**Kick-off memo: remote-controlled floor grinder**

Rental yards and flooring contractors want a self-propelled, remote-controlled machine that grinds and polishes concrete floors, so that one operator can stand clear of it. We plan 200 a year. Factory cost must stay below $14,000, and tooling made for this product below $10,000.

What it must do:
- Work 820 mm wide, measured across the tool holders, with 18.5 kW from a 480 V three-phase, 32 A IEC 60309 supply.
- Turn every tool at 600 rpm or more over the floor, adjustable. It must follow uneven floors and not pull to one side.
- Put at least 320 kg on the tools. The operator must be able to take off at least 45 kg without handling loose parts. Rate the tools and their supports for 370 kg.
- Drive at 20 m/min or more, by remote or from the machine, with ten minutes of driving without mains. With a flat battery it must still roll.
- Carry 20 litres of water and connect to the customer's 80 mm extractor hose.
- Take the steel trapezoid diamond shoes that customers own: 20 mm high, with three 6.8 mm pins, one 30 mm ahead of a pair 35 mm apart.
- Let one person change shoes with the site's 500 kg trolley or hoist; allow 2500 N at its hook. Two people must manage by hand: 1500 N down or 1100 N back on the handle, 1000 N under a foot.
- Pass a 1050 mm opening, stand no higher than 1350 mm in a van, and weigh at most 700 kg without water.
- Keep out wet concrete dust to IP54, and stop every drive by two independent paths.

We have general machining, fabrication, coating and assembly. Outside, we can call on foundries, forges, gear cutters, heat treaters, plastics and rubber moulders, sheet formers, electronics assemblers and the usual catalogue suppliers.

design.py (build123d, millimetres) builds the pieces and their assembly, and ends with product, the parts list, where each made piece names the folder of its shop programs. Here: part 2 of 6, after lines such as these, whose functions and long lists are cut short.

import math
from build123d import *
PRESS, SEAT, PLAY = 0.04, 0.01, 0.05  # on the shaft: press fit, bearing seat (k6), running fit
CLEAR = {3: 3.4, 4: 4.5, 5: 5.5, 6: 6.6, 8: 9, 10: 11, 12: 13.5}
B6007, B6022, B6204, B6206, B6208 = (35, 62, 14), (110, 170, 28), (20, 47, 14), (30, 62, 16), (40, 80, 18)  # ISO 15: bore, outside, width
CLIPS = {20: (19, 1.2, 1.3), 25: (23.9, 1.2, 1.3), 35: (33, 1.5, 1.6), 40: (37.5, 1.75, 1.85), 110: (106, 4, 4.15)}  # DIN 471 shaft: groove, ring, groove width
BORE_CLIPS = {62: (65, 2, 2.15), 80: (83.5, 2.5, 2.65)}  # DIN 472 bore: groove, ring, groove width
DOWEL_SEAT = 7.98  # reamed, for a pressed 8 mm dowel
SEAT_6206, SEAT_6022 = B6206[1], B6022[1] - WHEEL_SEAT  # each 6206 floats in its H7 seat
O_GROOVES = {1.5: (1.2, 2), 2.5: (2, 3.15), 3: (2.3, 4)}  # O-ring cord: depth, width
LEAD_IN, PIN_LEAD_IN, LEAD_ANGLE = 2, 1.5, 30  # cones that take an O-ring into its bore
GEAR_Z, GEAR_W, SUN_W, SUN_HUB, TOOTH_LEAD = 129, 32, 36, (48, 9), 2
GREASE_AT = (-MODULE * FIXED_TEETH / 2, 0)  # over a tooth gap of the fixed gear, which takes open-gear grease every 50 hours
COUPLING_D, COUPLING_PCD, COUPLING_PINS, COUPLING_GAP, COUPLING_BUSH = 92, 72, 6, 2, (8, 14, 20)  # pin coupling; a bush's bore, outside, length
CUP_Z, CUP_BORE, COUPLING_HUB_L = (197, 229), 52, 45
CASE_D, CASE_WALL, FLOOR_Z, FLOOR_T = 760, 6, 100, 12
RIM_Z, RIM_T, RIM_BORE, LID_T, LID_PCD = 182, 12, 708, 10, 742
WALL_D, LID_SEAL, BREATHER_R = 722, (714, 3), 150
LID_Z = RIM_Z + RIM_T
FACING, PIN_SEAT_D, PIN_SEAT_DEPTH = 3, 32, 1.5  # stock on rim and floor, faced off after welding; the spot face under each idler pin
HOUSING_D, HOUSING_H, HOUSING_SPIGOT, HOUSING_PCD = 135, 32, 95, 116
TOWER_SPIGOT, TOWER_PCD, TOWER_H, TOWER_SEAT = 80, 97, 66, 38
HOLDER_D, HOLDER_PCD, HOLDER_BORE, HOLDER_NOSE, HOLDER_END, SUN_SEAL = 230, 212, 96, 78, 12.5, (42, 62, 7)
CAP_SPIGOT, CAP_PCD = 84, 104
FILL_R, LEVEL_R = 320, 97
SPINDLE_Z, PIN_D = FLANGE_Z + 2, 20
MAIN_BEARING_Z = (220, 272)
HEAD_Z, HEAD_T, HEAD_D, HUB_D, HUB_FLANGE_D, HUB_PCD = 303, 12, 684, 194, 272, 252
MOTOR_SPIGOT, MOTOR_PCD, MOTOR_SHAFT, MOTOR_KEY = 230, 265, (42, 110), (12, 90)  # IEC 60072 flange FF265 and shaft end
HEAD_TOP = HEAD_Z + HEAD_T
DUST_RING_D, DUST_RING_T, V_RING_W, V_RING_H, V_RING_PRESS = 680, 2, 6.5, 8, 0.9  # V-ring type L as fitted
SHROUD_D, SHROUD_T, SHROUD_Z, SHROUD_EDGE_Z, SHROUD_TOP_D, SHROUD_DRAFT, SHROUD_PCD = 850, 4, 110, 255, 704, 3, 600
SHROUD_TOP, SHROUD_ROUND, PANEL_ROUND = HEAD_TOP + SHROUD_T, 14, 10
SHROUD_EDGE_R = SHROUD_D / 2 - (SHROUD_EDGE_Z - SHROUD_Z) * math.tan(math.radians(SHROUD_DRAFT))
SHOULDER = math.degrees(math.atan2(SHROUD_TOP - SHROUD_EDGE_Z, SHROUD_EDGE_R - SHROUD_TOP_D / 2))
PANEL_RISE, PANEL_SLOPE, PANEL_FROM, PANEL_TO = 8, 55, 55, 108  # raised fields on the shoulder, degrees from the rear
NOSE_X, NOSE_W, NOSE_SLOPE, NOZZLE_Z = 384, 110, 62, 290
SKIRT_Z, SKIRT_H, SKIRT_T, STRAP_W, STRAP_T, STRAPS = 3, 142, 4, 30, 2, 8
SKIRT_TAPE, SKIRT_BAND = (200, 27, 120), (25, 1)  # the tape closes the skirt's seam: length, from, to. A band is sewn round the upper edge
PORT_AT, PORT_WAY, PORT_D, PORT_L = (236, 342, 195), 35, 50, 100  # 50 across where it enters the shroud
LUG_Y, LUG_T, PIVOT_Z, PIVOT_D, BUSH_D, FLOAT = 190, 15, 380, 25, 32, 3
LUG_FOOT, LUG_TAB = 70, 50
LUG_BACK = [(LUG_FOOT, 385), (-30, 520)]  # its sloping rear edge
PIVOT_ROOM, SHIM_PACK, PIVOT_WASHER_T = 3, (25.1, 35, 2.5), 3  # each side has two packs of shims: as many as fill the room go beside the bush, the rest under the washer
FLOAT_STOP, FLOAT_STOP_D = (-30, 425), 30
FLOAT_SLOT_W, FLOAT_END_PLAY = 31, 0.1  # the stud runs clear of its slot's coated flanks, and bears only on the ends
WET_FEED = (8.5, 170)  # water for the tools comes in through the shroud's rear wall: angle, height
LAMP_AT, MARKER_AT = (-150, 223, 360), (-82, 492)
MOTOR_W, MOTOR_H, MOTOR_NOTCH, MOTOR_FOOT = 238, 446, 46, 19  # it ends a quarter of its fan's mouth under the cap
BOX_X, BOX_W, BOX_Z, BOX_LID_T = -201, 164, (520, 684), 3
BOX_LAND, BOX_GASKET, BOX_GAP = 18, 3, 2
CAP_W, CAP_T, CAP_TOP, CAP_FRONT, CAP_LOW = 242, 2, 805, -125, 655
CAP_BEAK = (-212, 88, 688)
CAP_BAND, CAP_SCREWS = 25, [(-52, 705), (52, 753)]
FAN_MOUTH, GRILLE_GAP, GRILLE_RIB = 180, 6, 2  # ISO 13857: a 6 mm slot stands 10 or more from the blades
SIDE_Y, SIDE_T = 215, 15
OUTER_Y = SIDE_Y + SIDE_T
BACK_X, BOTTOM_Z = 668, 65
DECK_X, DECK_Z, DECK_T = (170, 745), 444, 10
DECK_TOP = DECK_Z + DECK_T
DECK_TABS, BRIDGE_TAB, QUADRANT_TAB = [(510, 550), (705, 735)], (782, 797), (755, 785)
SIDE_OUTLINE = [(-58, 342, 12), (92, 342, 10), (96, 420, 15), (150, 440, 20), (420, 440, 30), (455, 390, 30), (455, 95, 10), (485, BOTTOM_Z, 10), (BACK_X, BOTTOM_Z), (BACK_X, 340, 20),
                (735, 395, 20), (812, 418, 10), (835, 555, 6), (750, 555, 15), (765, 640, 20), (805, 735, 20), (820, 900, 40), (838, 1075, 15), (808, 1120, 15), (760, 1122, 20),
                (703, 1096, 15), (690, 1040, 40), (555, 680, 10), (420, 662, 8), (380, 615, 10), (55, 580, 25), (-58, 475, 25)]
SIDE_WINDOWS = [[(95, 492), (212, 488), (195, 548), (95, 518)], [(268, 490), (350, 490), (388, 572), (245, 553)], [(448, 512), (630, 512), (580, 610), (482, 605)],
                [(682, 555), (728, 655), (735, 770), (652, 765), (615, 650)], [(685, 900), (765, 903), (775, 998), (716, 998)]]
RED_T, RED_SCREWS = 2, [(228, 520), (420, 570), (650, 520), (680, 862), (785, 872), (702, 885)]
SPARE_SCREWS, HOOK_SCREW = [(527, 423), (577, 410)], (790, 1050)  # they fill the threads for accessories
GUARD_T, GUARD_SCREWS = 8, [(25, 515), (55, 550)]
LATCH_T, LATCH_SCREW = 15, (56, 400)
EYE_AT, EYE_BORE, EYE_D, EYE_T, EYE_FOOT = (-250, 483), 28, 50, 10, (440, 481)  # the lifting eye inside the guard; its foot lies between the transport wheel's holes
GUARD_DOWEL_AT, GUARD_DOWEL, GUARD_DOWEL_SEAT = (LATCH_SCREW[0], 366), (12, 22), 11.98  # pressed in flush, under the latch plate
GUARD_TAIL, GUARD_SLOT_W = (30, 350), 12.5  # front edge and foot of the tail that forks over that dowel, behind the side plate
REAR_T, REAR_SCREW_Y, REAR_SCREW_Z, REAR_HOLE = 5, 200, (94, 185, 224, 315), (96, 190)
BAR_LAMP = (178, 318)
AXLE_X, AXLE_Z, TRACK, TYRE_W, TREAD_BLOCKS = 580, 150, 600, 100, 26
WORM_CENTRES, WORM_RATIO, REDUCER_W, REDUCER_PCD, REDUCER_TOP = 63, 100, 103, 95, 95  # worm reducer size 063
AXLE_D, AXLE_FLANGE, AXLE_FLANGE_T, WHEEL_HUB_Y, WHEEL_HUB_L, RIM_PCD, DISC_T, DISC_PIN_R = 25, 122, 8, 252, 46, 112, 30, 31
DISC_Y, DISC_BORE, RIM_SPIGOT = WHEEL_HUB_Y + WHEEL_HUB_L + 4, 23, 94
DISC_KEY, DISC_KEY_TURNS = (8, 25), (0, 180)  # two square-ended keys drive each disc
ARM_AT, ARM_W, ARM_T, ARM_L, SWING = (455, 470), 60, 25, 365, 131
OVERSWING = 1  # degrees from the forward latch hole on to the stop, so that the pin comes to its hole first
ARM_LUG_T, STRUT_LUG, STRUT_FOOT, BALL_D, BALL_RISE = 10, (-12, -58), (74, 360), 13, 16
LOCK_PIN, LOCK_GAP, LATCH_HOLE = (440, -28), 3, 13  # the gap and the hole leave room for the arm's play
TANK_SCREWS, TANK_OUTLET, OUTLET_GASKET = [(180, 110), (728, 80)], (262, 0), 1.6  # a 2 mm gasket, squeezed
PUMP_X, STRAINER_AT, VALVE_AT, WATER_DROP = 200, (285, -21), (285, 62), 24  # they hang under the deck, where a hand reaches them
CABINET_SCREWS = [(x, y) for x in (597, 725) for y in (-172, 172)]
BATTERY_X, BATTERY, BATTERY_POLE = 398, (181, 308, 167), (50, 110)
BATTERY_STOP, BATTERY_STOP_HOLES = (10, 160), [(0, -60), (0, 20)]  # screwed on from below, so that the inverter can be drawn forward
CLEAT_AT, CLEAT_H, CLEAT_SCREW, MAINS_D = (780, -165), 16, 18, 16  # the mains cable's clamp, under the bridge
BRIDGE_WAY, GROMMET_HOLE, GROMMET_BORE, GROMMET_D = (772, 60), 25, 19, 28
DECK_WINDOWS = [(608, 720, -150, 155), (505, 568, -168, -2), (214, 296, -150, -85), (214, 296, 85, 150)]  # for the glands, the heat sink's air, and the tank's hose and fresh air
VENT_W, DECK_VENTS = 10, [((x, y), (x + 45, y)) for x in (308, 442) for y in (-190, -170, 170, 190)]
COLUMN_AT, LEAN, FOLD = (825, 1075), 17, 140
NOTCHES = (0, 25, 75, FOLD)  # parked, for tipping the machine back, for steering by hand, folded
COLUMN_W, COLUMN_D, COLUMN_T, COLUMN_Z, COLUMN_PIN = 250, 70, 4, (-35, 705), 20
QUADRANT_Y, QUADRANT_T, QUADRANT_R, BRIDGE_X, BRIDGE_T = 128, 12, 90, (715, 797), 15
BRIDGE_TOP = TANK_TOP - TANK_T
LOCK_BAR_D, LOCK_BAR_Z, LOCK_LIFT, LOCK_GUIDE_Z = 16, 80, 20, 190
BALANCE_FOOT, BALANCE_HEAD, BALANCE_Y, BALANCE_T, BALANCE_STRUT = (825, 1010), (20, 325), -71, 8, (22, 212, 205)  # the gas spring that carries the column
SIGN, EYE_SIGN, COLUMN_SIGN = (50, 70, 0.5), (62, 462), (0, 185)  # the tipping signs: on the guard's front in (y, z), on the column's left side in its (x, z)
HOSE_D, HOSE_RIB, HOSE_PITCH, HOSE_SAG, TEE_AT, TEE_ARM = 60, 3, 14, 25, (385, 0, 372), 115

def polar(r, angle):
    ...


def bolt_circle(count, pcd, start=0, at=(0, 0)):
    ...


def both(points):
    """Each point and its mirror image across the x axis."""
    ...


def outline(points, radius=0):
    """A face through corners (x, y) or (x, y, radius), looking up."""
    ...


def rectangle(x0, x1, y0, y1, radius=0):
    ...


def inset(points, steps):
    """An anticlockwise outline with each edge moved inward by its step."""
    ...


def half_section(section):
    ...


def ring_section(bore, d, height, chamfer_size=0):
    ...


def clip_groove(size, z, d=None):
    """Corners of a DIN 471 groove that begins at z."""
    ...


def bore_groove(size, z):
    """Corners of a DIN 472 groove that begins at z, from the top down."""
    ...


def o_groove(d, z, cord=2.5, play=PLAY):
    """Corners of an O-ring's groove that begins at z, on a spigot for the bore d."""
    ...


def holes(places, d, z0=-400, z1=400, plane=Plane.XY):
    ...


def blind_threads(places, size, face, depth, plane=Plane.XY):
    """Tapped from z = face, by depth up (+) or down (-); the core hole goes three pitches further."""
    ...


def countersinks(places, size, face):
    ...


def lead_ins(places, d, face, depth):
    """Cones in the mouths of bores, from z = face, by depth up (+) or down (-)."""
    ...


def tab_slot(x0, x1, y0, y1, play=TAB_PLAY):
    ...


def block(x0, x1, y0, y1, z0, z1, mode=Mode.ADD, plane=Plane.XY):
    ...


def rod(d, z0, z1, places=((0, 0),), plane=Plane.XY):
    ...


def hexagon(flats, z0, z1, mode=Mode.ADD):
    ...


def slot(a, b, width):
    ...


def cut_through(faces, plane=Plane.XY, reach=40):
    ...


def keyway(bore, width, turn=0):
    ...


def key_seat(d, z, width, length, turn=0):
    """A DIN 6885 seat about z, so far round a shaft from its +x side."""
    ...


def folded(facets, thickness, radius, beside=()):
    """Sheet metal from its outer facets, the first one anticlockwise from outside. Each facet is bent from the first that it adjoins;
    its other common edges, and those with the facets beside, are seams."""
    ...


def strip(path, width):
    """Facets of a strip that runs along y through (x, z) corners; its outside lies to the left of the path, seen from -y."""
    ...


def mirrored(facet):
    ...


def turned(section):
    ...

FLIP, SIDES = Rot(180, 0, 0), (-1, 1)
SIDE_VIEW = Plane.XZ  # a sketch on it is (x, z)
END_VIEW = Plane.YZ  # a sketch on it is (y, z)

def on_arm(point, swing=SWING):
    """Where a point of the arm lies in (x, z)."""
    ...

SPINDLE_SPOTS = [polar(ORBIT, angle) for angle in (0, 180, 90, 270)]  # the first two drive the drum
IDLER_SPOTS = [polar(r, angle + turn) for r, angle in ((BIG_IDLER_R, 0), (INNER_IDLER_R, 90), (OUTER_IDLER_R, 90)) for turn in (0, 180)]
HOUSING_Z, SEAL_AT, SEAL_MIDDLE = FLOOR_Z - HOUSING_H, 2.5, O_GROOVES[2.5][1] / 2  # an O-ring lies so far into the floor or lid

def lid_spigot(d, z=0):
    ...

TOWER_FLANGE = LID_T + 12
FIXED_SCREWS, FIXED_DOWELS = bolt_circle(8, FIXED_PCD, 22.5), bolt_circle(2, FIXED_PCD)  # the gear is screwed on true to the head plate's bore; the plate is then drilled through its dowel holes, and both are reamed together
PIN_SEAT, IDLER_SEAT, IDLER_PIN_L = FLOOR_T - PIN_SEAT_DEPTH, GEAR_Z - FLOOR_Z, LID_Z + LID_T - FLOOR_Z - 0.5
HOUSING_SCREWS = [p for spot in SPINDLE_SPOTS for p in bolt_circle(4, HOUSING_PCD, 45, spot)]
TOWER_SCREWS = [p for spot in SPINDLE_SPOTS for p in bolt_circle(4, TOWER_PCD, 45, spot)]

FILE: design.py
LID_SCREWS, HOLDER_SCREWS, CENTRE_SCREWS = bolt_circle(16, LID_PCD, 11.25), bolt_circle(8, HOLDER_PCD, 22.5), bolt_circle(4, CAP_PCD, 45)
PLUG_SPOTS, BREATHER_AT = [polar(FILL_R, 45), polar(LEVEL_R, 225)], polar(BREATHER_R, 45)
LID_DOWELS, LID_GUIDE = bolt_circle(2, LID_PCD), 8.5  # they lead the lid down on to the idler pins
LID_GROOVE = [sum(LID_SEAL) + way * O_GROOVES[LID_SEAL[1]][1] for way in SIDES] + [O_GROOVES[LID_SEAL[1]][0]]  # inside, outside, depth
WALL_H, SEAM_GAP = RIM_Z - FLOOR_Z - FLOOR_T, 0.5


def make_case_floor():
    with BuildPart() as floor:
        rod(CASE_D, 0, FLOOR_T)
        holes(SPINDLE_SPOTS, HOUSING_SPIGOT)
        holes([(0, 0)], CAP_SPIGOT)
        lead_ins(SPINDLE_SPOTS, HOUSING_SPIGOT, 0, LEAD_IN)
        lead_ins([(0, 0)], CAP_SPIGOT, 0, LEAD_IN)
        holes(IDLER_SPOTS, PIN_D)
        holes(IDLER_SPOTS, PIN_SEAT_D, PIN_SEAT, FLOOR_T)
        holes(HOUSING_SCREWS, CLEAR[8])
        holes(CENTRE_SCREWS, 6)
        holes(PLUG_SPOTS, 16)
    return floor.part


def make_hoop(d, thickness, height):
    """A strip rolled to an outside diameter, its seam on +x."""
    gap = math.degrees(SEAM_GAP / (d / 2))
    with BuildPart() as hoop:
        revolve(Rot(0, 0, gap / 2) * half_section(ring_section(d - 2 * thickness, d, height)), axis=Axis.Z, revolution_arc=360 - gap)
    return hoop.part


def make_case_wall():
    return make_hoop(WALL_D, CASE_WALL, WALL_H)


def make_case_rim():
    with BuildPart() as rim:
        rod(CASE_D, 0, RIM_T)
        Hole(RIM_BORE / 2)
        holes(LID_SCREWS, 8)
        holes(LID_DOWELS, DOWEL_SEAT)
        revolve(Pos(0, 0, RIM_T - LID_GROOVE[2]) * half_section(ring_section(*LID_GROOVE)), axis=Axis.Z, mode=Mode.SUBTRACT)
    return rim.part


def make_case_lid():
    with BuildPart() as lid:
        rod(CASE_D, 0, LID_T)
        for places, d in (([(0, 0)], B6022[0]), (SPINDLE_SPOTS, TOWER_SPIGOT)):
            holes(places, d)
            lead_ins(places, d, LID_T, -LEAD_IN)
        holes(IDLER_SPOTS, PIN_D)
        lead_ins(IDLER_SPOTS, PIN_D, 0, PIN_LEAD_IN)
        holes(LID_DOWELS, LID_GUIDE)
        holes(LID_SCREWS, CLEAR[8])
        holes([*TOWER_SCREWS, *HOLDER_SCREWS, BREATHER_AT], 8)
    return lid.part


CENTRE_CAP_Z, TIP_BEARING_Z = 84, 94
CENTRE_CAP = [(0, 0), (90, 0, 3), (90, 12), (120, 12, 0.5), (120, 16, 0.5), (CAP_SPIGOT - PLAY, 16), *o_groove(CAP_SPIGOT, 16 + SEAL_AT), (CAP_SPIGOT - PLAY, 28, 0.8),
              (SEAT_6206, 28, 0.8), (SEAT_6206, 9), (54, 9), (54, 6), (0, 6)]
SHAFT_SUN = GEAR_Z - (SUN_W - GEAR_W) / 2
SUN_BEARING_Z = SHAFT_SUN + SUN_W + SUN_HUB[1]
SUN_SEAL_Z = SUN_BEARING_Z + B6007[2] + 2
HOLDER_TOP, NOSE_SEAT, HOLDER_FLOOR = MAIN_BEARING_Z[1] + B6022[2] - LID_Z, SUN_BEARING_Z - LID_Z, SUN_SEAL_Z + SUN_SEAL[2] - LID_Z  # levels along the holder
HOLDER = [(B6007[1], NOSE_SEAT - 7, 0.8), (HOLDER_NOSE, NOSE_SEAT - 7, 1), (HOLDER_NOSE, -8), *lid_spigot(B6022[0], -8), (HOLDER_D, LID_T, 0.5), (HOLDER_D, TOWER_FLANGE, 1), (124, TOWER_FLANGE),
          (124, MAIN_BEARING_Z[0] - LID_Z, 0.5), (B6022[0] + SEAT, MAIN_BEARING_Z[0] - LID_Z), *clip_groove(B6022[0], HOLDER_TOP, B6022[0] + SEAT), (B6022[0] + SEAT, HOLDER_TOP + HOLDER_END, 1),
          (HOLDER_BORE, HOLDER_TOP + HOLDER_END, 1), (HOLDER_BORE, HOLDER_FLOOR), (SUN_SEAL[1], HOLDER_FLOOR, 0.8), (SUN_SEAL[1], SUN_SEAL_Z - LID_Z), (56, SUN_SEAL_Z - LID_Z), (56, NOSE_SEAT + B6007[2]),
          (B6007[1], NOSE_SEAT + B6007[2]), *bore_groove(B6007[1], NOSE_SEAT - BORE_CLIPS[B6007[1]][2])]
MAIN_SPACER = ring_section(B6022[0] + 0.2, 124, MAIN_BEARING_Z[1] - MAIN_BEARING_Z[0] - B6022[2], 0.5)


def make_main_spacer():
    return turned(MAIN_SPACER)


def make_centre_cap():
    with BuildPart() as cap:
        revolve(half_section(CENTRE_CAP), axis=Axis.Z)
        holes(CENTRE_SCREWS, CLEAR[6])
    return cap.part


def make_holder():
    """The drum's hollow journal; its nose carries the sun shaft"""
    with BuildPart() as holder:
        revolve(half_section(HOLDER), axis=Axis.Z)
        holes(HOLDER_SCREWS, CLEAR[8])
    return holder.part


# ---------------------------------------------------------------- Sun shaft and its coupling to the motor

SUN_KEY, SUN_TRACK_Z = (35, SHAFT_SUN + SUN_W / 2, 10, 32), SUN_BEARING_Z + B6007[2]  # shaft, level, width, length
CUP_FLOOR, COUPLING_Z = HEAD_TOP - MOTOR_SHAFT[1] - 2, CUP_Z[1] + COUPLING_GAP
SUN_SHAFT = [(0, TIP_BEARING_Z), (30 + SEAT, TIP_BEARING_Z, 1), (30 + SEAT, TIP_BEARING_Z + B6206[2]), (35 - 0.02, TIP_BEARING_Z + B6206[2], 0.5), *clip_groove(35, SHAFT_SUN - CLIPS[35][2], 35 - 0.02),
             (35 - 0.02, SUN_BEARING_Z - 1), (35 + SEAT, SUN_BEARING_Z), (35 + SEAT, SUN_TRACK_Z), (SUN_SEAL[0], SUN_TRACK_Z, 1), (SUN_SEAL[0], CUP_Z[0]),
             (COUPLING_D, CUP_Z[0], 1), (COUPLING_D, CUP_Z[1], 1), (CUP_BORE, CUP_Z[1], 1), (CUP_BORE, CUP_FLOOR), (0, CUP_FLOOR)]
COUPLING_HUB, COUPLING_SPOTS = ring_section(MOTOR_SHAFT[0], COUPLING_D, COUPLING_HUB_L, 1), bolt_circle(COUPLING_PINS, COUPLING_PCD, 30)
SET_SCREW_Z = 32


def make_sun_shaft():
    """The motor's shaft end dips into its cup without touching."""
    with BuildPart() as shaft:
        revolve(half_section(SUN_SHAFT), axis=Axis.Z)
        key_seat(*SUN_KEY)
        holes(COUPLING_SPOTS, COUPLING_BUSH[1], CUP_Z[1] - COUPLING_BUSH[2], CUP_Z[1])
    return shaft.part


def make_coupling_hub():
    with BuildPart() as hub:
        revolve(half_section(COUPLING_HUB), axis=Axis.Z)
        keyway(MOTOR_SHAFT[0], MOTOR_KEY[0])
        holes(COUPLING_SPOTS, COUPLING_BUSH[0], 0, COUPLING_BUSH[2])
        holes([(0, SET_SCREW_Z)], 8, 0, COUPLING_D, END_VIEW)
    return hub.part


# ---------------------------------------------------------------- Fixed part of the head

HUB_Z, HUB_FLANGE = MAIN_BEARING_Z[0] - 2, 15
HUB_H = HEAD_Z - HUB_Z
MAIN_HUB = [(SEAT_6022, 0, 1), (HUB_D, 0, 1), (HUB_D, HUB_H - HUB_FLANGE), (HUB_FLANGE_D, HUB_H - HUB_FLANGE, 1), (HUB_FLANGE_D, HUB_H, 0.5), (MOTOR_SPIGOT - 2 * PLAY, HUB_H), (MOTOR_SPIGOT - 2 * PLAY, HUB_H + 6, 0.8),
            (SEAT_6022, HUB_H + 6, 1), (SEAT_6022, MAIN_BEARING_Z[1] - HUB_Z), (158, MAIN_BEARING_Z[1] - HUB_Z), (158, 2 + B6022[2]), (SEAT_6022, 2 + B6022[2])]
HUB_SCREWS, MOTOR_BOLTS = bolt_circle(8, HUB_PCD, 22.5), bolt_circle(4, MOTOR_PCD, 45)
SHROUD_SCREWS = bolt_circle(6, SHROUD_PCD)
LAMP_SCREWS = both([(LAMP_AT[0] + 42, LAMP_AT[1] + 8)])


def make_main_hub():
    """Seat of the two main bearings"""
    with BuildPart() as hub:
        revolve(half_section(MAIN_HUB), axis=Axis.Z)
        holes(HUB_SCREWS, CLEAR[10])
    return hub.part


def make_head_plate():
    with BuildPart() as plate:
        rod(HEAD_D, 0, HEAD_T)
        Hole(MOTOR_SPIGOT / 2)
        holes(HUB_SCREWS, 10)
        holes(MOTOR_BOLTS, 12)
        holes(FIXED_SCREWS + FIXED_DOWELS + SHROUD_SCREWS + LAMP_SCREWS, 8)
        holes([GREASE_AT], 6)
        cut_through([tab_slot(-LUG_TAB / 2, LUG_TAB / 2, y, y + LUG_T) for y in (-LUG_Y - LUG_T, LUG_Y)])
    return plate.part


DUST_RING_Z = LID_Z + LID_T + 2


def make_dust_ring():
    return make_hoop(DUST_RING_D, DUST_RING_T, HEAD_Z - DUST_RING_Z)


def make_v_ring():
    """Stretched from 630 over the dust ring. Its sprung lip is drawn into the bare track of the lid, which the gears' grease keeps wet"""
    inner, outer = DUST_RING_D, DUST_RING_D + 2 * V_RING_W
    return turned([(inner, 1.5), (outer - 2, -V_RING_PRESS), (outer + 2, -V_RING_PRESS), (outer + 2, 1), (inner + 6, 2.8), (outer, 3.6), (outer - 2, V_RING_H), (inner, V_RING_H)])


TIE_HOLES = [(-48, 345), (48, 345)]  # for cable ties


def make_head_lug():
    """Pivot lug with two lifting eyes, drawn in (x, z). Its tab stands in the head plate, and a mandrel through both lugs lines them up for welding."""
    reach, angle = math.hypot(FLOAT_STOP[0], FLOAT_STOP[1] - PIVOT_Z), math.degrees(math.atan2(FLOAT_STOP[1] - PIVOT_Z, FLOAT_STOP[0]))
    swing = FLOAT - math.degrees(((FLOAT_SLOT_W - FLOAT_STOP_D) / 2 - FLOAT_END_PLAY) / reach)
    ends = [(x, PIVOT_Z + z) for x, z in (polar(reach, angle + way * swing) for way in SIDES)]
    with BuildPart() as lug:
        extrude(outline([(-LUG_FOOT, HEAD_TOP), (LUG_FOOT, HEAD_TOP), *((*p, 20) for p in LUG_BACK), (-30, 608, 12), (-105, 585, 12), (-105, 480, 20), (-LUG_FOOT, 410, 30)]), amount=LUG_T)
        block(-LUG_TAB / 2, LUG_TAB / 2, HEAD_Z + 1, HEAD_TOP, 0, LUG_T)
        holes([(0, PIVOT_Z)], BUSH_D)
        holes([(-52, 578), (-82, 556)], 16)
        holes(TIE_HOLES, 7)
        holes([MARKER_AT], 6)
        cut_through([slot(*ends, FLOAT_SLOT_W)])
    return lug.part


PIVOT_BUSH_L, PIVOT_GRIP = SIDE_Y - PIVOT_ROOM - LUG_Y, OUTER_Y - LUG_Y + SHIM_PACK[2] + PIVOT_WASHER_T + 0.3
PIVOT_BUSH = [(PIVOT_D + 0.1, 0, 0.5), (BUSH_D + PRESS, 0, 0.8), (BUSH_D + PRESS, LUG_T), (42, LUG_T), (42, PIVOT_BUSH_L, 0.5), (PIVOT_D + 0.1, PIVOT_BUSH_L, 0.5)]
PIVOT_PIN = [(0, 0), (44, 0, 2), (44, 8), (PIVOT_D - PLAY, 8), *clip_groove(25, 8 + PIVOT_GRIP, PIVOT_D - PLAY), (PIVOT_D - PLAY, 14 + PIVOT_GRIP, 1), (0, 14 + PIVOT_GRIP)]

FLOAT_PILOT, FLOAT_THREAD = SIDE_T - 0.5, (12, 28)
FLOAT_STUD = [(0, LUG_Y - SIDE_Y), (FLOAT_STOP_D, LUG_Y - SIDE_Y, 1), (FLOAT_STOP_D, 0, 0.3), (PIVOT_D + PRESS, 0), (PIVOT_D + PRESS, FLOAT_PILOT, 1), (0, FLOAT_PILOT)]


def make_float_stop():
    """Drawn from its shoulder. The latch plate's screw draws its pilot into the side plate"""
    with BuildPart() as stud:
        revolve(half_section(FLOAT_STUD), axis=Axis.Z)
        blind_threads([(0, 0)], FLOAT_THREAD[0], FLOAT_PILOT, -FLOAT_THREAD[1])
    return stud.part


def make_pivot_bush():
    return turned(PIVOT_BUSH)


def make_pivot_pin():
    return turned(PIVOT_PIN)


def shroud_section(inward, rise=0):
    """Half the shroud's section, so far in from its outer face. A raised field stands 1 back from the wall and the top."""
    foot, side = SHROUD_Z - 10, inward + (rise > 0)
    edge = [(0, foot), (SHROUD_D / 2 + (SHROUD_Z - foot) * math.tan(math.radians(SHROUD_DRAFT)), foot), (SHROUD_EDGE_R, SHROUD_EDGE_Z), (SHROUD_TOP_D / 2, SHROUD_TOP), (0, SHROUD_TOP)]
    return Plane.XZ * outline([(*p, (SHROUD_ROUND - inward) * (k in (2, 3))) for k, p in enumerate(inset(edge, [0, side, inward - rise, side, 0]))])


def raised_field(inward, rise, ends, z, slope, back):
    """A part of a higher shoulder, between faces that lean in from lines at the height z, and outside the plane back."""
    with BuildPart() as field:
        revolve(shroud_section(inward, rise), axis=Axis.Z)
        for a, b in ends:
            out = (Vector(b) - Vector(a)).cross(Vector(0, 0, 1)).normalized() * math.sin(math.radians(slope)) + Vector(0, 0, math.cos(math.radians(slope)))
            split(bisect_by=Plane(Vector(*a, z) - out * inward, z_dir=out), keep=Keep.BOTTOM)
        split(bisect_by=Plane.XY.offset(200))
        split(bisect_by=back)
        flats = field.faces().filter_by(GeomType.PLANE)
        leaning, buried = ({edge for face in flats if low < face.normal_at().Z < high for edge in face.edges()} for low, high in ((0.1, 0.9), (-2, 0.1)))
        fillet(sorted(leaning - buried, key=lambda edge: tuple(edge.center())), PANEL_ROUND - inward)
    return field.part


def shroud_form(inward):
    """The shroud as a solid, so far in from its outer face. Its inner face is the forming tool."""
    ends = [polar(r, angle) for r, angle in ((250, PANEL_FROM - 26), (520, PANEL_FROM + 16), (520, PANEL_TO - 16), (250, PANEL_TO + 26))]
    nose = [(-300, NOSE_W / 2), (-NOSE_X, NOSE_W / 2), (-NOSE_X, -NOSE_W / 2), (-300, -NOSE_W / 2)]
    field = raised_field(inward, PANEL_RISE, [ends[:2], ends[2:]], SHROUD_EDGE_Z + 30, PANEL_SLOPE, Plane((0, 200, 0), z_dir=(0, 1, 0)))
    snout = raised_field(inward, 60, zip(nose, nose[1:]), SHROUD_TOP, NOSE_SLOPE, Plane((-300, 0, 0), z_dir=(-1, 0, 0)))
    with BuildPart() as body:
        revolve(shroud_section(inward), axis=Axis.Z)
        add(field)
        mirror(field, Plane.XZ)
        add(snout)
    return body.part


def on_shoulder(angle, up):
    """On the shroud's shoulder, so far up the slope, with z square to it."""
    rise = PANEL_RISE * (PANEL_FROM < abs((angle + 180) % 360 - 180) < PANEL_TO)
    return Rot(0, 0, angle) * Pos(SHROUD_EDGE_R, 0, SHROUD_EDGE_Z) * Rot(0, SHOULDER, 0) * Pos(-up, 0, rise)


STRAP_ANGLES = [(k + 0.5) * 360 / STRAPS for k in range(STRAPS)]
CLIP_UP, CLIP_SCREW_Y, CLIP_RISE = 14, 22, 1.75  # the shoulder curves away under the clip's spacers
CLIPS_AT = [on_shoulder(angle, CLIP_UP) for angle in STRAP_ANGLES]
PORTS = [Plane((PORT_AT[0], side * PORT_AT[1], PORT_AT[2]), (0, 0, 1), polar(1, side * PORT_WAY)) for side in SIDES]
NOZZLE = Pos(-NOSE_X - (SHROUD_TOP - NOZZLE_Z) / math.tan(math.radians(NOSE_SLOPE)), 0, NOZZLE_Z) * Rot(0, -NOSE_SLOPE, 0)
WET_ELBOW = Rot(0, 0, WET_FEED[0]) * Pos(SHROUD_D / 2 - (WET_FEED[1] - SHROUD_Z) * math.tan(math.radians(SHROUD_DRAFT)), 0, WET_FEED[1]) * Rot(0, 90 - SHROUD_DRAFT, 0)
MOTOR_OPENING, WATER_WAY, GREASE_HOLE = 320, (-350, 0), 20
LUG_OPENINGS = [rectangle(-LUG_FOOT - 42, LUG_FOOT + 10, side * (LUG_Y - 10), side * (LUG_Y + LUG_T + 12), 6) for side in SIDES]


def make_shroud():
    with BuildPart() as shroud:
        add(shroud_form(0))
        add(shroud_form(SHROUD_T), mode=Mode.SUBTRACT)
        split(bisect_by=Plane.XY.offset(SHROUD_Z))
        holes([(0, 0)], MOTOR_OPENING, 300, 330)
        cut_through(LUG_OPENINGS, Plane.XY.offset(HEAD_TOP))
        holes(SHROUD_SCREWS + LAMP_SCREWS, CLEAR[8], 300, 330)
        holes([WATER_WAY], 10, 300, 330)
        holes([GREASE_AT], GREASE_HOLE, 300, 330)
        for fitting in (NOZZLE, WET_ELBOW):
            holes([(0, 0)], 12.5, -12, 5, Plane(fitting))
        for port in PORTS:
            holes([(0, 0)], PORT_D, -30, 50, port)
        for clip in CLIPS_AT:
            holes(both([(0, CLIP_SCREW_Y)]), 5, -9, 3, Plane(clip))
    return shroud.part


PORT_IN = 12


def make_dust_port():
    return turned(ring_section(PORT_D - 4, PORT_D, PORT_L))


SKIRT_D = SHROUD_D + 2 * STRAP_T + 2 * SKIRT_T


def make_skirt():
    return make_hoop(SKIRT_D, SKIRT_T, SKIRT_H)


def make_skirt_tape():
    length, low, high = SKIRT_TAPE
    span = math.degrees(length / (SKIRT_D / 2))
    with BuildPart() as tape:
        revolve(Rot(0, 0, -span / 2) * Pos(0, 0, low) * half_section(ring_section(SKIRT_D, SKIRT_D + 2 * STRAP_T, high - low)), axis=Axis.Z, revolution_arc=span)
    return tape.part


def make_skirt_band():
    return turned(ring_section(SKIRT_D, SKIRT_D + 2 * SKIRT_BAND[1], SKIRT_BAND[0]))


def make_skirt_strap(rise):
    """Webbing from the skirt up over the shroud's edge, to a plain or a raised part of the shoulder."""
    c, s = polar(1, SHOULDER)
    lift = rise / math.cos(math.radians(SHOULDER + SHROUD_DRAFT))
    edge = (SHROUD_EDGE_R - lift * math.tan(math.radians(SHROUD_DRAFT)), SHROUD_EDGE_Z + lift)
    end = (SHROUD_EDGE_R - (CLIP_UP + 8) * c + rise * s, SHROUD_EDGE_Z + (CLIP_UP + 8) * s + rise * c)
    path = [(SHROUD_D / 2, SHROUD_Z), (SHROUD_D / 2, SKIRT_Z + SKIRT_H), edge, end]
    back = inset([*path, (0, SHROUD_Z)], [-STRAP_T] * 3 + [0, 0])[1:3]
    span = math.degrees(STRAP_W / (SHROUD_D / 2))
    with BuildPart() as strap:
        face = outline([*path, (end[0] + STRAP_T * s, end[1] + STRAP_T * c), *back[::-1], (SHROUD_D / 2 + STRAP_T, SHROUD_Z)])
        revolve(Rot(0, 0, -span / 2) * (Plane.XZ * face), axis=Axis.Z, revolution_arc=span)
    return strap.part


def make_strap_clip():
    with BuildPart() as clip:
        extrude(rectangle(-6, 6, -29, 29, 3), amount=2)
        holes(both([(0, CLIP_SCREW_Y)]), CLEAR[4])
    return clip.part


def make_nozzle():
    with BuildPart() as nozzle:
        revolve(half_section([(0, -16), (12, -16), (12, 0), (14, 0), (14, 22), (8, 26), (0, 26)]), axis=Axis.Z)
        hexagon(19, 0, 16)
    return nozzle.part


def make_wet_elbow():
    """Bulkhead elbow; its hose tail points along -x."""
    with BuildPart() as elbow:
        rod(12, -14, 20)
        hexagon(17, 0, 6)
        rod(8, -26, 0, [(0, 13)], END_VIEW)
        holes([(0, 0)], 6, -14, 16)
        holes([(0, 13)], 5, -26, 0, END_VIEW)
    return elbow.part

def make_spot_lamp():
    """Shines along -x, on a foot with two screw holes; its origin lies on the shroud."""
    high = LAMP_AT[2] - SHROUD_TOP
    with BuildPart() as lamp:
        fins = [(d, z) for k in range(4) for d, z in ((54, -2 - 7 * k), (46, -2 - 7 * k), (46, -5 - 7 * k), (54, -5 - 7 * k))]
        revolve(Pos(0, 0, high) * Rot(0, -90, 0) * half_section([(0, -30), (0, 28), (52, 28), (52, 34), (66, 34, 2), (66, 8), (54, 2), *fins, (54, -30, 2)]), axis=Axis((0, 0, high), (1, 0, 0)))
        revolve(Pos(0, 0, high) * Rot(0, -90, 0) * Pos(0, 0, 33) * half_section(ring_section(55, 60, 1)), axis=Axis((0, 0, high), (1, 0, 0)), mode=Mode.SUBTRACT)  # halo ring
        rod(16, -32, 32, [(-2, high)], SIDE_VIEW)
        rod(8, -35, 35, [(-2, high)], SIDE_VIEW)  # the screws that it tilts on
        block(-6, 18, -10, 10, 0, high - 20)
        extrude(rectangle(-8, 54, -20, 20, 6), amount=3)
        holes(both([(42, 8)]), CLEAR[8], -1, 4)
    return lamp.part


def make_lamp_lens():
    return turned([(0, 0), (52, 0), (52, 5), (40, 5), (30, 9), (0, 12)])


# ---------------------------------------------------------------- Main motor, drawn from its flange

ENCODER_Z, MOTOR_FAN_Z, MOTOR_KEY_SEAT = 366, MOTOR_H - 50, (MOTOR_SHAFT[0], -MOTOR_SHAFT[1] / 2, *MOTOR_KEY)
BOX_SCREWS = [(y, z) for y in (10 - BOX_W / 2, BOX_W / 2 - 10) for z in (BOX_Z[0] + 10, BOX_Z[1] - 10)]
BOX_GLANDS = [((-160, 35), 34, 17), ((-165, -25), 22, 9), ((-165, -55), 18, 7)]  # place, outside, bore


def make_motor_housing():
    half, land = MOTOR_W / 2, MOTOR_W / 2 - MOTOR_NOTCH
    with BuildPart() as housing:
        extrude(outline([tuple(Vector(half, y).rotate(Axis.Z, 90 * k))[:2] for k in range(4) for y in (20 - half, half - 20)]), amount=MOTOR_FOOT)
        ribs = [(x, y + dy) for y in (-64, -36, -12, 12, 36, 64) for x, dy in ((half, -4), (half - 6, -3), (half - 6, 3), (half, 4))]
        side = [(land, -land), (half, -land), *ribs, (half, land)]
        extrude(outline([tuple(Vector(p).rotate(Axis.Z, 90 * k))[:2] for k in range(4) for p in side]), amount=MOTOR_H)
        rod(MOTOR_SPIGOT - PLAY, -4, 0)
        holes([(0, 0)], MOTOR_SPIGOT - 24, -4, 0)
        holes([(0, 0)], 190, 40, 340)  # stator
        holes([(0, 0)], 50.1, -5, ENCODER_Z)
        holes([(0, 0)], 90, ENCODER_Z, MOTOR_FAN_Z)
        holes([(0, 0)], FAN_MOUTH, MOTOR_FAN_Z, MOTOR_H)
        holes(MOTOR_BOLTS, CLEAR[12], -5, MOTOR_FOOT)
        for y in (half - 12, -half):
            holes([(x, z - HEAD_TOP) for x, z in CAP_SCREWS], 6, -y - 12, -y, SIDE_VIEW)
        low, high = BOX_Z[0] - HEAD_TOP, BOX_Z[1] - HEAD_TOP
        block(BOX_X, 7 - half, -BOX_W / 2, BOX_W / 2, low, high)
        for spot, d, bore in BOX_GLANDS:
            rod(d, low - 22, low, [spot])
            holes([spot], bore, low - 22, low + 20)
        block(BOX_X, -half - 4, BOX_LAND - BOX_W / 2, BOX_W / 2 - BOX_LAND, low + BOX_LAND, high - BOX_LAND, Mode.SUBTRACT)
        holes([(y, z - HEAD_TOP) for y, z in BOX_SCREWS], 5, BOX_X, BOX_X + 14, END_VIEW)
    return housing.part


def make_motor_stator():
    return turned([(124, 70), (136, 70), (136, 42), (178, 42), (178, 70), (190, 70), (190, 310), (178, 310), (178, 338), (136, 338), (136, 310), (124, 310)])


def make_motor_rotor():
    d, length = MOTOR_SHAFT
    with BuildPart() as rotor:
        revolve(half_section([(0, -length), (d, -length, 1), (d, 0), (50, 0), (50, 40.2), (70, 40.2), (70, 70), (122, 70), (122, 310), (70, 310), (70, 339.8), (50, 339.8),
                              (50, ENCODER_Z - 2), (15, ENCODER_Z - 2), (15, ENCODER_Z + 20), (0, ENCODER_Z + 20)]), axis=Axis.Z)
        key_seat(*MOTOR_KEY_SEAT)
    return rotor.part


def make_motor_encoder():
    return turned(ring_section(15.2, 60, 24))


def make_motor_fan():
    with BuildPart() as fan:
        revolve(half_section(ring_section(168, FAN_MOUTH, 50)), axis=Axis.Z)
        rod(60, 0, 44)
        with Locations(*[Rot(0, 0, 360 * k / 7) * Pos(57, 0, 24) * Rot(40, 0, 0) for k in range(7)]):
            Box(59, 36, 2)
    return fan.part


def make_fan_grille():
    """Steel finger guard over the fan's mouth"""
    bores = [FAN_MOUTH - 2 * k * (GRILLE_GAP + GRILLE_RIB) for k in range(1, 8)]
    with BuildPart() as grille:
        rod(FAN_MOUTH + 16, 0, 1.5)
        revolve([half_section(ring_section(bore, bore + 2 * GRILLE_GAP, 2)) for bore in bores], axis=Axis.Z, mode=Mode.SUBTRACT)
        extrude([Rot(0, 0, 60 * k) * centred(FAN_MOUTH, 5) for k in range(3)], amount=1.5)
    return grille.part


def make_box_lid():
    with BuildPart() as lid:
        extrude(rectangle(-BOX_W / 2, BOX_W / 2, *BOX_Z, 5), amount=BOX_LID_T)
        holes(BOX_SCREWS, CLEAR[5])
    return lid.part


def make_box_gasket():
    """Closed-cell EPDM"""
    with BuildPart() as gasket:
        extrude(rectangle(-BOX_W / 2, BOX_W / 2, *BOX_Z, 5), amount=BOX_GASKET)
        cut_through([rectangle(BOX_LAND - BOX_W / 2, BOX_W / 2 - BOX_LAND, BOX_Z[0] + BOX_LAND, BOX_Z[1] - BOX_LAND, 5)])
        holes(BOX_SCREWS, CLEAR[5])
    return gasket.part


def make_motor_cap():
    x, y, (bx, by, bz) = CAP_FRONT, CAP_W / 2, CAP_BEAK
    top = [(x, -y, CAP_TOP), (72, -y, CAP_TOP), (124, -76, CAP_TOP), (124, 76, CAP_TOP), (72, y, CAP_TOP), (x, y, CAP_TOP)]
    front = [(x, -y, CAP_TOP), (x, y, CAP_TOP), (bx, by, bz), (bx, -by, bz)]
    back, corner = ([(*a, CAP_TOP), (*b, CAP_TOP), (*b, CAP_TOP - CAP_BAND), (*a, CAP_TOP - CAP_BAND)] for a, b in (((124, -76), (124, 76)), ((124, 76), (72, y))))
    side = [(x, y, CAP_TOP), (72, y, CAP_TOP), (72, y, 752), (x, y, CAP_LOW)]
    cheek = [(x, y, CAP_TOP), (x, y, CAP_LOW), CAP_BEAK]
    with BuildPart() as cap:
        add(folded([top, front, back, side, mirrored(side), corner, mirrored(corner), cheek, mirrored(cheek)], CAP_T, 2))
        cut_through([slot((x + 22 + 56 * i, CAP_TOP - 14 - 11 * k), (x + 62 + 56 * i, CAP_TOP - 14 - 11 * k), 6) for i in range(3) for k in range(3)], SIDE_VIEW, 130)
        holes(CAP_SCREWS, CLEAR[6], plane=SIDE_VIEW)
    return cap.part


# ---------------------------------------------------------------- Frame; side plates and what lies on them are drawn in (x, z)

AXLE_AT = (AXLE_X, AXLE_Z)
REDUCER_SCREWS = bolt_circle(4, REDUCER_PCD, 45, AXLE_AT)
FRONT_LOCK, TOP_LOCK = on_arm(LOCK_PIN, 0), on_arm(LOCK_PIN)
BLOCK_SCREWS = [(TOP_LOCK[0] + dx, TOP_LOCK[1]) for dx in (-22, 22)]
LUG_TIP, STOP_D = 16, 16
ARM_STOP = on_arm((-32 - STOP_D / 2, -40), -OVERSWING)  # the lug's back meets it
SIDE_WINDOW_R = 5


def make_side_plate():
    with BuildPart() as plate:
        extrude(outline(SIDE_OUTLINE), amount=SIDE_T)
        cut_through([outline(window, SIDE_WINDOW_R) for window in SIDE_WINDOWS] + [slot((785, 1092), (808, 1070), 20)])
        cut_through([tab_slot(*tab, DECK_Z, DECK_TOP, 0.8) for tab in DECK_TABS] + [tab_slot(*BRIDGE_TAB, BRIDGE_TOP - BRIDGE_T, BRIDGE_TOP)])
        holes([(0, PIVOT_Z), ARM_AT, FLOAT_STOP], PIVOT_D)
        holes([AXLE_AT], 40)
        holes(REDUCER_SCREWS + GUARD_SCREWS + BLOCK_SCREWS, CLEAR[8])
        holes(RED_SCREWS, CLEAR[6])
        holes([LATCH_SCREW, ARM_STOP, HOOK_SCREW], 10)
        holes(SPARE_SCREWS, 6)
        holes([GUARD_DOWEL_AT], GUARD_DOWEL_SEAT)
    return plate.part


def make_red_panel():
    with BuildPart() as panel:
        extrude(outline([(88, 462), (738, 462), (738, 600), (748, 650), (790, 745), (800, 1002), (700, 1002), (568, 668), (428, 650), (385, 600), (88, 568)], 4), amount=RED_T)
        holes(RED_SCREWS, 8.7)
        holes([ARM_AT], 34)
        holes(BLOCK_SCREWS, CLEAR[8])
    return panel.part


STRAP_SCREWS = both([(BATTERY_X, BATTERY[1] / 2 + 22)])
PUMP_SCREWS, FOOT_HOLES = both([(PUMP_X, 45)]), [(-24, 14), (24, -14)]
WATER_SCREWS = [(x + u, y + v) for x, y in (STRAINER_AT, VALVE_AT) for u, v in FOOT_HOLES]
BATTERY_STOPS_AT = [(BATTERY_X + side * (BATTERY[0] + BATTERY_STOP[0] + 0.4) / 2, 0) for side in SIDES]
BATTERY_STOP_SCREWS = [(x + u, y + v) for x, y in BATTERY_STOPS_AT for u, v in BATTERY_STOP_HOLES]
CLEAT_SCREWS = [(CLEAT_AT[0], CLEAT_AT[1] + side * CLEAT_SCREW) for side in SIDES]


def make_deck():
    with BuildPart() as deck:
        extrude(rectangle(*DECK_X, -SIDE_Y, SIDE_Y), amount=DECK_T)
        extrude([rectangle(*tab, -OUTER_Y, OUTER_Y) for tab in DECK_TABS], amount=DECK_T)
        holes(CABINET_SCREWS + BATTERY_STOP_SCREWS, CLEAR[5])
        holes(STRAP_SCREWS + PUMP_SCREWS + WATER_SCREWS + both(TANK_SCREWS[:1]), 6)
        cut_through([rectangle(*window, 10) for window in DECK_WINDOWS] + [slot(a, b, VENT_W) for a, b in DECK_VENTS])
    return deck.part


def make_battery_stop():
    with BuildPart() as stop:
        extrude(centred(*BATTERY_STOP), amount=DECK_T)
        holes(BATTERY_STOP_HOLES, 5)
    return stop.part


def make_bridge():
    with BuildPart() as bridge:
        extrude(rectangle(*BRIDGE_X, -SIDE_Y, SIDE_Y), amount=BRIDGE_T)
        extrude(rectangle(*BRIDGE_TAB, -OUTER_Y, OUTER_Y), amount=BRIDGE_T)
        cut_through([tab_slot(*QUADRANT_TAB, y, y + QUADRANT_T) for y in (-QUADRANT_Y - QUADRANT_T, QUADRANT_Y)])
        holes(both(TANK_SCREWS[1:]), 6)
        holes(CLEAT_SCREWS, 8)
        holes([BRIDGE_WAY], GROMMET_HOLE)
    return bridge.part


def make_balance_bracket():
    """Hooks round the bridge's rear edge and takes the gas spring's foot; drawn in (x, z)"""
    (x, z), edge, under = BALANCE_FOOT, BRIDGE_X[1], BRIDGE_TOP - BRIDGE_T
    with BuildPart() as bracket:
        extrude(outline([(edge - 40, under), (edge, under), (edge, z + 11), (x + 12, z + 11, 10), (x + 12, z - 11, 10), (edge, z - 30, 10)]), amount=BALANCE_T)
        holes([BALANCE_FOOT], 8)
    return bracket.part


def make_quadrant():
    """Drawn about the column's pivot."""
    foot, half, horn = BRIDGE_TOP - COLUMN_AT[1], LOCK_BAR_D / 2 + 0.15, QUADRANT_R + 26
    turns = [Rot(0, 0, -LEAN - notch) for notch in NOTCHES]
    with BuildPart() as quadrant:
        rod(2 * QUADRANT_R, 0, QUADRANT_T)
        extrude(outline([(-80, foot), (0, foot), (0, 60), (-80, 30)]), amount=QUADRANT_T)
        for turn, way in ((turns[0], -1), (turns[-1], 1)):
            extrude(turn * outline([(way * half, 40), (way * half, horn, 3), (way * 26, horn, 6), (way * 50, 40)]), amount=QUADRANT_T)
        block(-120, BRIDGE_X[1] - COLUMN_AT[0] + 1, -130, foot, -1, 20, Mode.SUBTRACT)
        block(*(x - COLUMN_AT[0] for x in QUADRANT_TAB), foot - BRIDGE_T + 1, foot, 0, QUADRANT_T)
        cut_through([turn * slot((0, LOCK_BAR_Z - 5), (0, horn + 20), LOCK_BAR_D + 0.3) for turn in turns])  # the bar bears on the straight flanks
        Hole(COLUMN_PIN / 2 + 0.1)
    return quadrant.part


def make_drive_guard():
    with BuildPart() as guard:
        add(folded(strip([(BACK_X - 10, BOTTOM_Z), (488, BOTTOM_Z), (458, 95), (458, 235)], 2 * SIDE_Y), 3, 3))
        block(470, 700, -118, 118, 0, 200, Mode.SUBTRACT)
        block(440, 480, -118, 118, 0, 112, Mode.SUBTRACT)
    return guard.part


REAR_STRIP = (28, 8)


def make_rear_strip():
    """Drawn in (y, z), about its screws."""
    with BuildPart() as bar:
        extrude(rectangle(REAR_SCREW_Y - SIDE_Y, SIDE_Y - REAR_SCREW_Y, 80, 330), amount=REAR_STRIP[1])
        holes([(0, z) for z in REAR_SCREW_Z], 6)
    return bar.part


def make_foot_bar():
    with BuildPart() as bar:
        extrude(rectangle(-20, 20, -15, 15, 8), amount=2 * SIDE_Y)
        extrude(rectangle(-16, 16, -11, 11, 4), amount=2 * SIDE_Y, mode=Mode.SUBTRACT)
        holes([(0, SIDE_Y)], 4, 15, 21, END_VIEW)
    return bar.part


REST_X, REST_W = 670, 42


def make_arm_rest():
    """The arm lies on it when it is swung back; drawn in (y, z) from the side plate and the arm's underside."""
    with BuildPart() as rest:
        extrude(outline([(0, 0), (REST_W, 0), (REST_W, -14), (0, -48)]), amount=25)
    return rest.part


ARM_STOP_BUSH = ring_section(10.5, STOP_D, 14, 0.5)


def make_arm_stop():
    return turned(ARM_STOP_BUSH)


def make_tee_hanger():
    """Drawn in (x, z)."""
    x, _, z = TEE_AT
    with BuildPart() as hanger:
        extrude(outline([(x - 36, DECK_Z), (x + 36, DECK_Z), (x + 24, z + 10), (x - 24, z + 10)]), amount=6)
        holes([(x, z)], HOSE_D)
    return hanger.part


REAR_SCREWS = [(side * REAR_SCREW_Y, z) for side in SIDES for z in REAR_SCREW_Z]
BAR_LAMP_SCREWS = [(side * BAR_LAMP[0], BAR_LAMP[1]) for side in SIDES]


def make_rear_plate():
    """Drawn in (y, z)."""
    half = [(62, 112, 10), (96, 80), (118, 80), (118, BOTTOM_Z), (212, BOTTOM_Z), (212, 80), (OUTER_Y, 80), (OUTER_Y, 214, 3), (212, 226, 6), (212, 330, 3)]
    slots = [((66, 212), (178, 110)), ((48, 286), (180, 166)), ((108, 290), (176, 228)), ((166, 294), (186, 276))]
    with BuildPart() as plate:
        extrude(outline(half + [(-y, *rest) for y, *rest in half[::-1]]), amount=REAR_T)
        cut_through([slot((side * a[0], a[1]), (side * b[0], b[1]), 18) for a, b in slots for side in SIDES])
        holes([(0, REAR_HOLE[1])], REAR_HOLE[0])
        holes(REAR_SCREWS + [(side * 217, z) for side in SIDES for z in REAR_SCREW_Z[:2]], CLEAR[6])
        holes(BAR_LAMP_SCREWS, 5)
        holes([(140, 310)], 10)
    return plate.part


def make_bar_lamp():
    """Drawn about its screws, with z pointing to the rear."""
    with BuildPart() as lamp:
        extrude(END_VIEW.offset(-162) * outline([(-14, 0), (20, 0), (20, 30), (8, 44), (-14, 44)], 3), amount=324)
        block(-BAR_LAMP[0] - 8, BAR_LAMP[0] + 8, -8, 8, 0, 3)
        holes([(y, 0) for y, _ in BAR_LAMP_SCREWS], CLEAR[5])
        for k in range(3):
            block(-163, 163, 16, 21, 6 + 8 * k, 9 + 8 * k, Mode.SUBTRACT)
    return lamp.part


def make_bar_lens():
    with BuildPart() as lens:
        block(-156, 156, -11, 3, 44, 47)
        for k in range(-2, 3):
            block(52 * k - 2, 52 * k + 2, -11, 3, 45, 47, Mode.SUBTRACT)
    return lens.part


def make_latch_plate():
    """The left one; it locks the weight in front and carries the strut."""
    with BuildPart() as plate:
        extrude(outline([(-52, 345, 12), (90, 345, 6), (90, 372, 6), (74, 388, 10), (74, 425, 10), (45, 470, 12), (-30, 470, 20), (-52, 450, 20)]), amount=LATCH_T)
        holes([(0, PIVOT_Z)], 46)
        holes([FRONT_LOCK], LATCH_HOLE)
        holes([STRUT_FOOT], 8)
        countersinks([FLOAT_STOP], 12, LATCH_T)
        countersinks([LATCH_SCREW], 10, LATCH_T)
    return plate.part


def make_latch_block():
    with BuildPart() as latch:
        extrude(rectangle(-36, 36, -28, 28, 3), amount=LATCH_T)
        Hole(LATCH_HOLE / 2)
        holes([(x - TOP_LOCK[0], 0) for x, _ in BLOCK_SCREWS], 8)
    return latch.part


GUARD_KNEE, GUARD_FRONT = (-135, SIDE_Y, 450, 565), (-312, 110, 405, 520)  # x, y, lower and upper edge


def make_guard():
    """It carries the head's end of the machine from the lifting eye: each side hangs on two screws, and its tail bears on a dowel."""
    (kx, ky, k0, k1), (fx, fy, f0, f1), (tail_x, tail_z) = GUARD_KNEE, GUARD_FRONT, GUARD_TAIL
    front = [(fx, fy, f0), (fx, -fy, f0), (fx, -fy, f1), (fx, fy, f1)]
    wing = [(fx, fy, f0), (fx, fy, f1), (kx, ky, k1), (kx, ky, k0)]
    side = [(kx, ky, k0), (kx, ky, k1), (82, ky, 572), (82, ky, tail_z), (tail_x, ky, tail_z), (tail_x, ky, k0 - 20), (tail_x - 20, ky, k0)]
    run, climb = math.hypot(kx - fx, ky - fy), k0 - f0
    with BuildPart() as guard:
        add(folded([front, wing, mirrored(wing), side, mirrored(side)], GUARD_T, 12))
        for s in SIDES:
            way = Vector(kx - fx, s * (ky - fy)).normalized()
            window = [(u, f0 + climb * u / run + v) for u, v in ((40, 20), (run - 40, 20), (run - 40, 95), (40, 95))]
            cut_through([outline(window, 5)], Plane((fx, s * fy, 0), way, way.cross(Vector(0, 0, 1))), 20)
        holes([(0, f0 + 22), (0, f1 - 26)], 13, fx - 5, fx + 20, END_VIEW)
        block(fx - 5, fx + 20, -30, 30, f1 - 6, f1 + 5, Mode.SUBTRACT)
        holes(GUARD_SCREWS, 8, plane=SIDE_VIEW)
        holes([LATCH_SCREW], 13, plane=SIDE_VIEW)  # clears that screw's tip
        x, half = GUARD_DOWEL_AT[0], GUARD_SLOT_W / 2
        lead_in = outline([(x - half - 3, tail_z), (x + half + 3, tail_z), (x, tail_z + half + 3)])
        for opening in (slot(GUARD_DOWEL_AT, (x, tail_z), GUARD_SLOT_W), lead_in):
            cut_through([opening], SIDE_VIEW, OUTER_Y)
    return guard.part


def make_lifting_eye():
    """Takes the hook of a lifting trolley or hoist, which tips the machine for a shoe change; drawn in (x, z)"""
    (x, z), r, wall, (low, high) = EYE_AT, EYE_D / 2, GUARD_FRONT[0] + GUARD_T, EYE_FOOT
    with BuildPart() as eye:
        extrude(outline([(wall, low), (x + r, z - r + 4, 20), (x + r, z + r, 20), (x - r, z + r, 20), (x - r, high, 5), (wall, high)]), amount=EYE_T)
        holes([EYE_AT], EYE_BORE)
    return eye.part


def make_tipping_sign():
    """Self-adhesive; it allows tipping only with the column in its first two notches"""
    width, height, thickness = SIGN
    with BuildPart() as sign:
        extrude(centred(width, height, radius=4), amount=thickness)
    return sign.part


def make_marker_lamp():
    """Throws a red line on the floor ahead; drawn from its stud, with z pointing inward."""
    with BuildPart() as lamp:
        rod(6, -10, 0)
        rod(16, 0, 12)
        rod(34, -24, 24, plane=Plane((0, 0, 26), (0, 0, 1), (1, 0, 0)))
    return lamp.part


# ---------------------------------------------------------------- Wheels and their drives, drawn along the axle with z outward

REDUCER_Y = SIDE_Y - REDUCER_W
MOTOR_X, MOTOR_Y, WHEEL_MOTOR_Z = AXLE_X - WORM_CENTRES, SIDE_Y - REDUCER_W / 2, AXLE_Z + REDUCER_TOP
WHEEL_MOTOR_SCREWS = bolt_circle(4, 90, 45)


def make_reducer_case():
    """Drawn upright about its output shaft, which lies along y"""
    half, worm = REDUCER_W / 2, [(-WORM_CENTRES, 0)]
    with BuildPart() as case:
        extrude(SIDE_VIEW.offset(6 - half) * rectangle(-102, 72, -72, 72, 14), amount=REDUCER_W - 12)
        rod(116, -half, half, plane=SIDE_VIEW)
        rod(64, 70, REDUCER_TOP - 10, worm)
        block(-WORM_CENTRES - 42, 42 - WORM_CENTRES, -42, 42, REDUCER_TOP - 12, REDUCER_TOP)
        holes([(0, 0)], 40.1, plane=SIDE_VIEW)
        holes([(0, 0)], 108, -15.1, 15.1, SIDE_VIEW)
        holes(worm, 30.1, -62, REDUCER_TOP - 1.9)
        holes(worm, 26, 0, REDUCER_TOP)
        holes([(x - WORM_CENTRES, y) for x, y in WHEEL_MOTOR_SCREWS], 6, REDUCER_TOP - 12, REDUCER_TOP)
        for side in SIDES:
            holes(bolt_circle(4, REDUCER_PCD, 45), 8, side * (half - 15), side * half, SIDE_VIEW)
    return case.part


def make_reducer_worm():
    """From the motor flange down; its thread isn't drawn."""
    with BuildPart() as worm:
        rod(30, -REDUCER_TOP - 61.9, -2)
        holes([(0, 0)], 19, -36, 0)
        block(0, 12.3, -3, 3, -36, 0, Mode.SUBTRACT)
    return worm.part


def make_reducer_output():
    with BuildPart() as output:
        rod(40, 0, REDUCER_W)
        rod(2 * WORM_CENTRES - 31, REDUCER_W / 2 - 15, REDUCER_W / 2 + 15)
        Hole(AXLE_D / 2)
        keyway(AXLE_D, 8)
    return output.part


def make_wheel_motor():
    with BuildPart() as motor:
        extrude(rectangle(-40, 40, -40, 40, 5), amount=10)
        extrude(outline([tuple(Vector(40, y).rotate(Axis.Z, 90 * k))[:2] for k in range(4) for y in (-13, 13)]), amount=118)
        rod(72, 118, 146)
        holes([(0, 0)], 19.1, 0, 132)
        holes([(0, 0)], 44, 17.9, 108.1)
        holes(WHEEL_MOTOR_SCREWS, CLEAR[6])
    return motor.part


ROTOR_KEY = (19, -19, 6, 25)  # shaft, level, width, length


def make_wheel_rotor():
    with BuildPart() as rotor:
        revolve(half_section([(0, -35), (19, -35, 1), (19, 18), (43, 18), (43, 108), (19, 108), (19, 130), (0, 130)]), axis=Axis.Z)
        key_seat(*ROTOR_KEY)
    return rotor.part


AXLE_L = DISC_Y + DISC_T - 1 - (REDUCER_Y + 1)
AXLE_COLLAR = (REDUCER_W - 1, WHEEL_HUB_Y - 3.5 - REDUCER_Y - 1)
AXLE = [(0, 0), (AXLE_D - 0.02, 0, 1), (AXLE_D - 0.02, AXLE_COLLAR[0]), (34, AXLE_COLLAR[0], 0.5), (34, AXLE_COLLAR[1], 0.5), (AXLE_D - PLAY, AXLE_COLLAR[1]),
        (AXLE_D - PLAY, AXLE_L - DISC_T + 1), (DISC_BORE - 0.02, AXLE_L - DISC_T + 1), (DISC_BORE - 0.02, AXLE_L, 1), (0, AXLE_L)]
AXLE_KEYS = [(AXLE_D, 50, 8, 70), (DISC_BORE, AXLE_L - 12, DISC_KEY[0], DISC_KEY[1] + DISC_KEY[0])]  # the disc's seats run out at the axle's end, where the washer shuts them


def make_axle():
    with BuildPart() as axle:
        revolve(half_section(AXLE), axis=Axis.Z)
        blind_threads([(0, 0)], 8, 0, 18)
        blind_threads([(0, 0)], 8, AXLE_L, -18)
        key_seat(*AXLE_KEYS[0])
        for turn in DISC_KEY_TURNS:
            key_seat(*AXLE_KEYS[1], turn)
    return axle.part
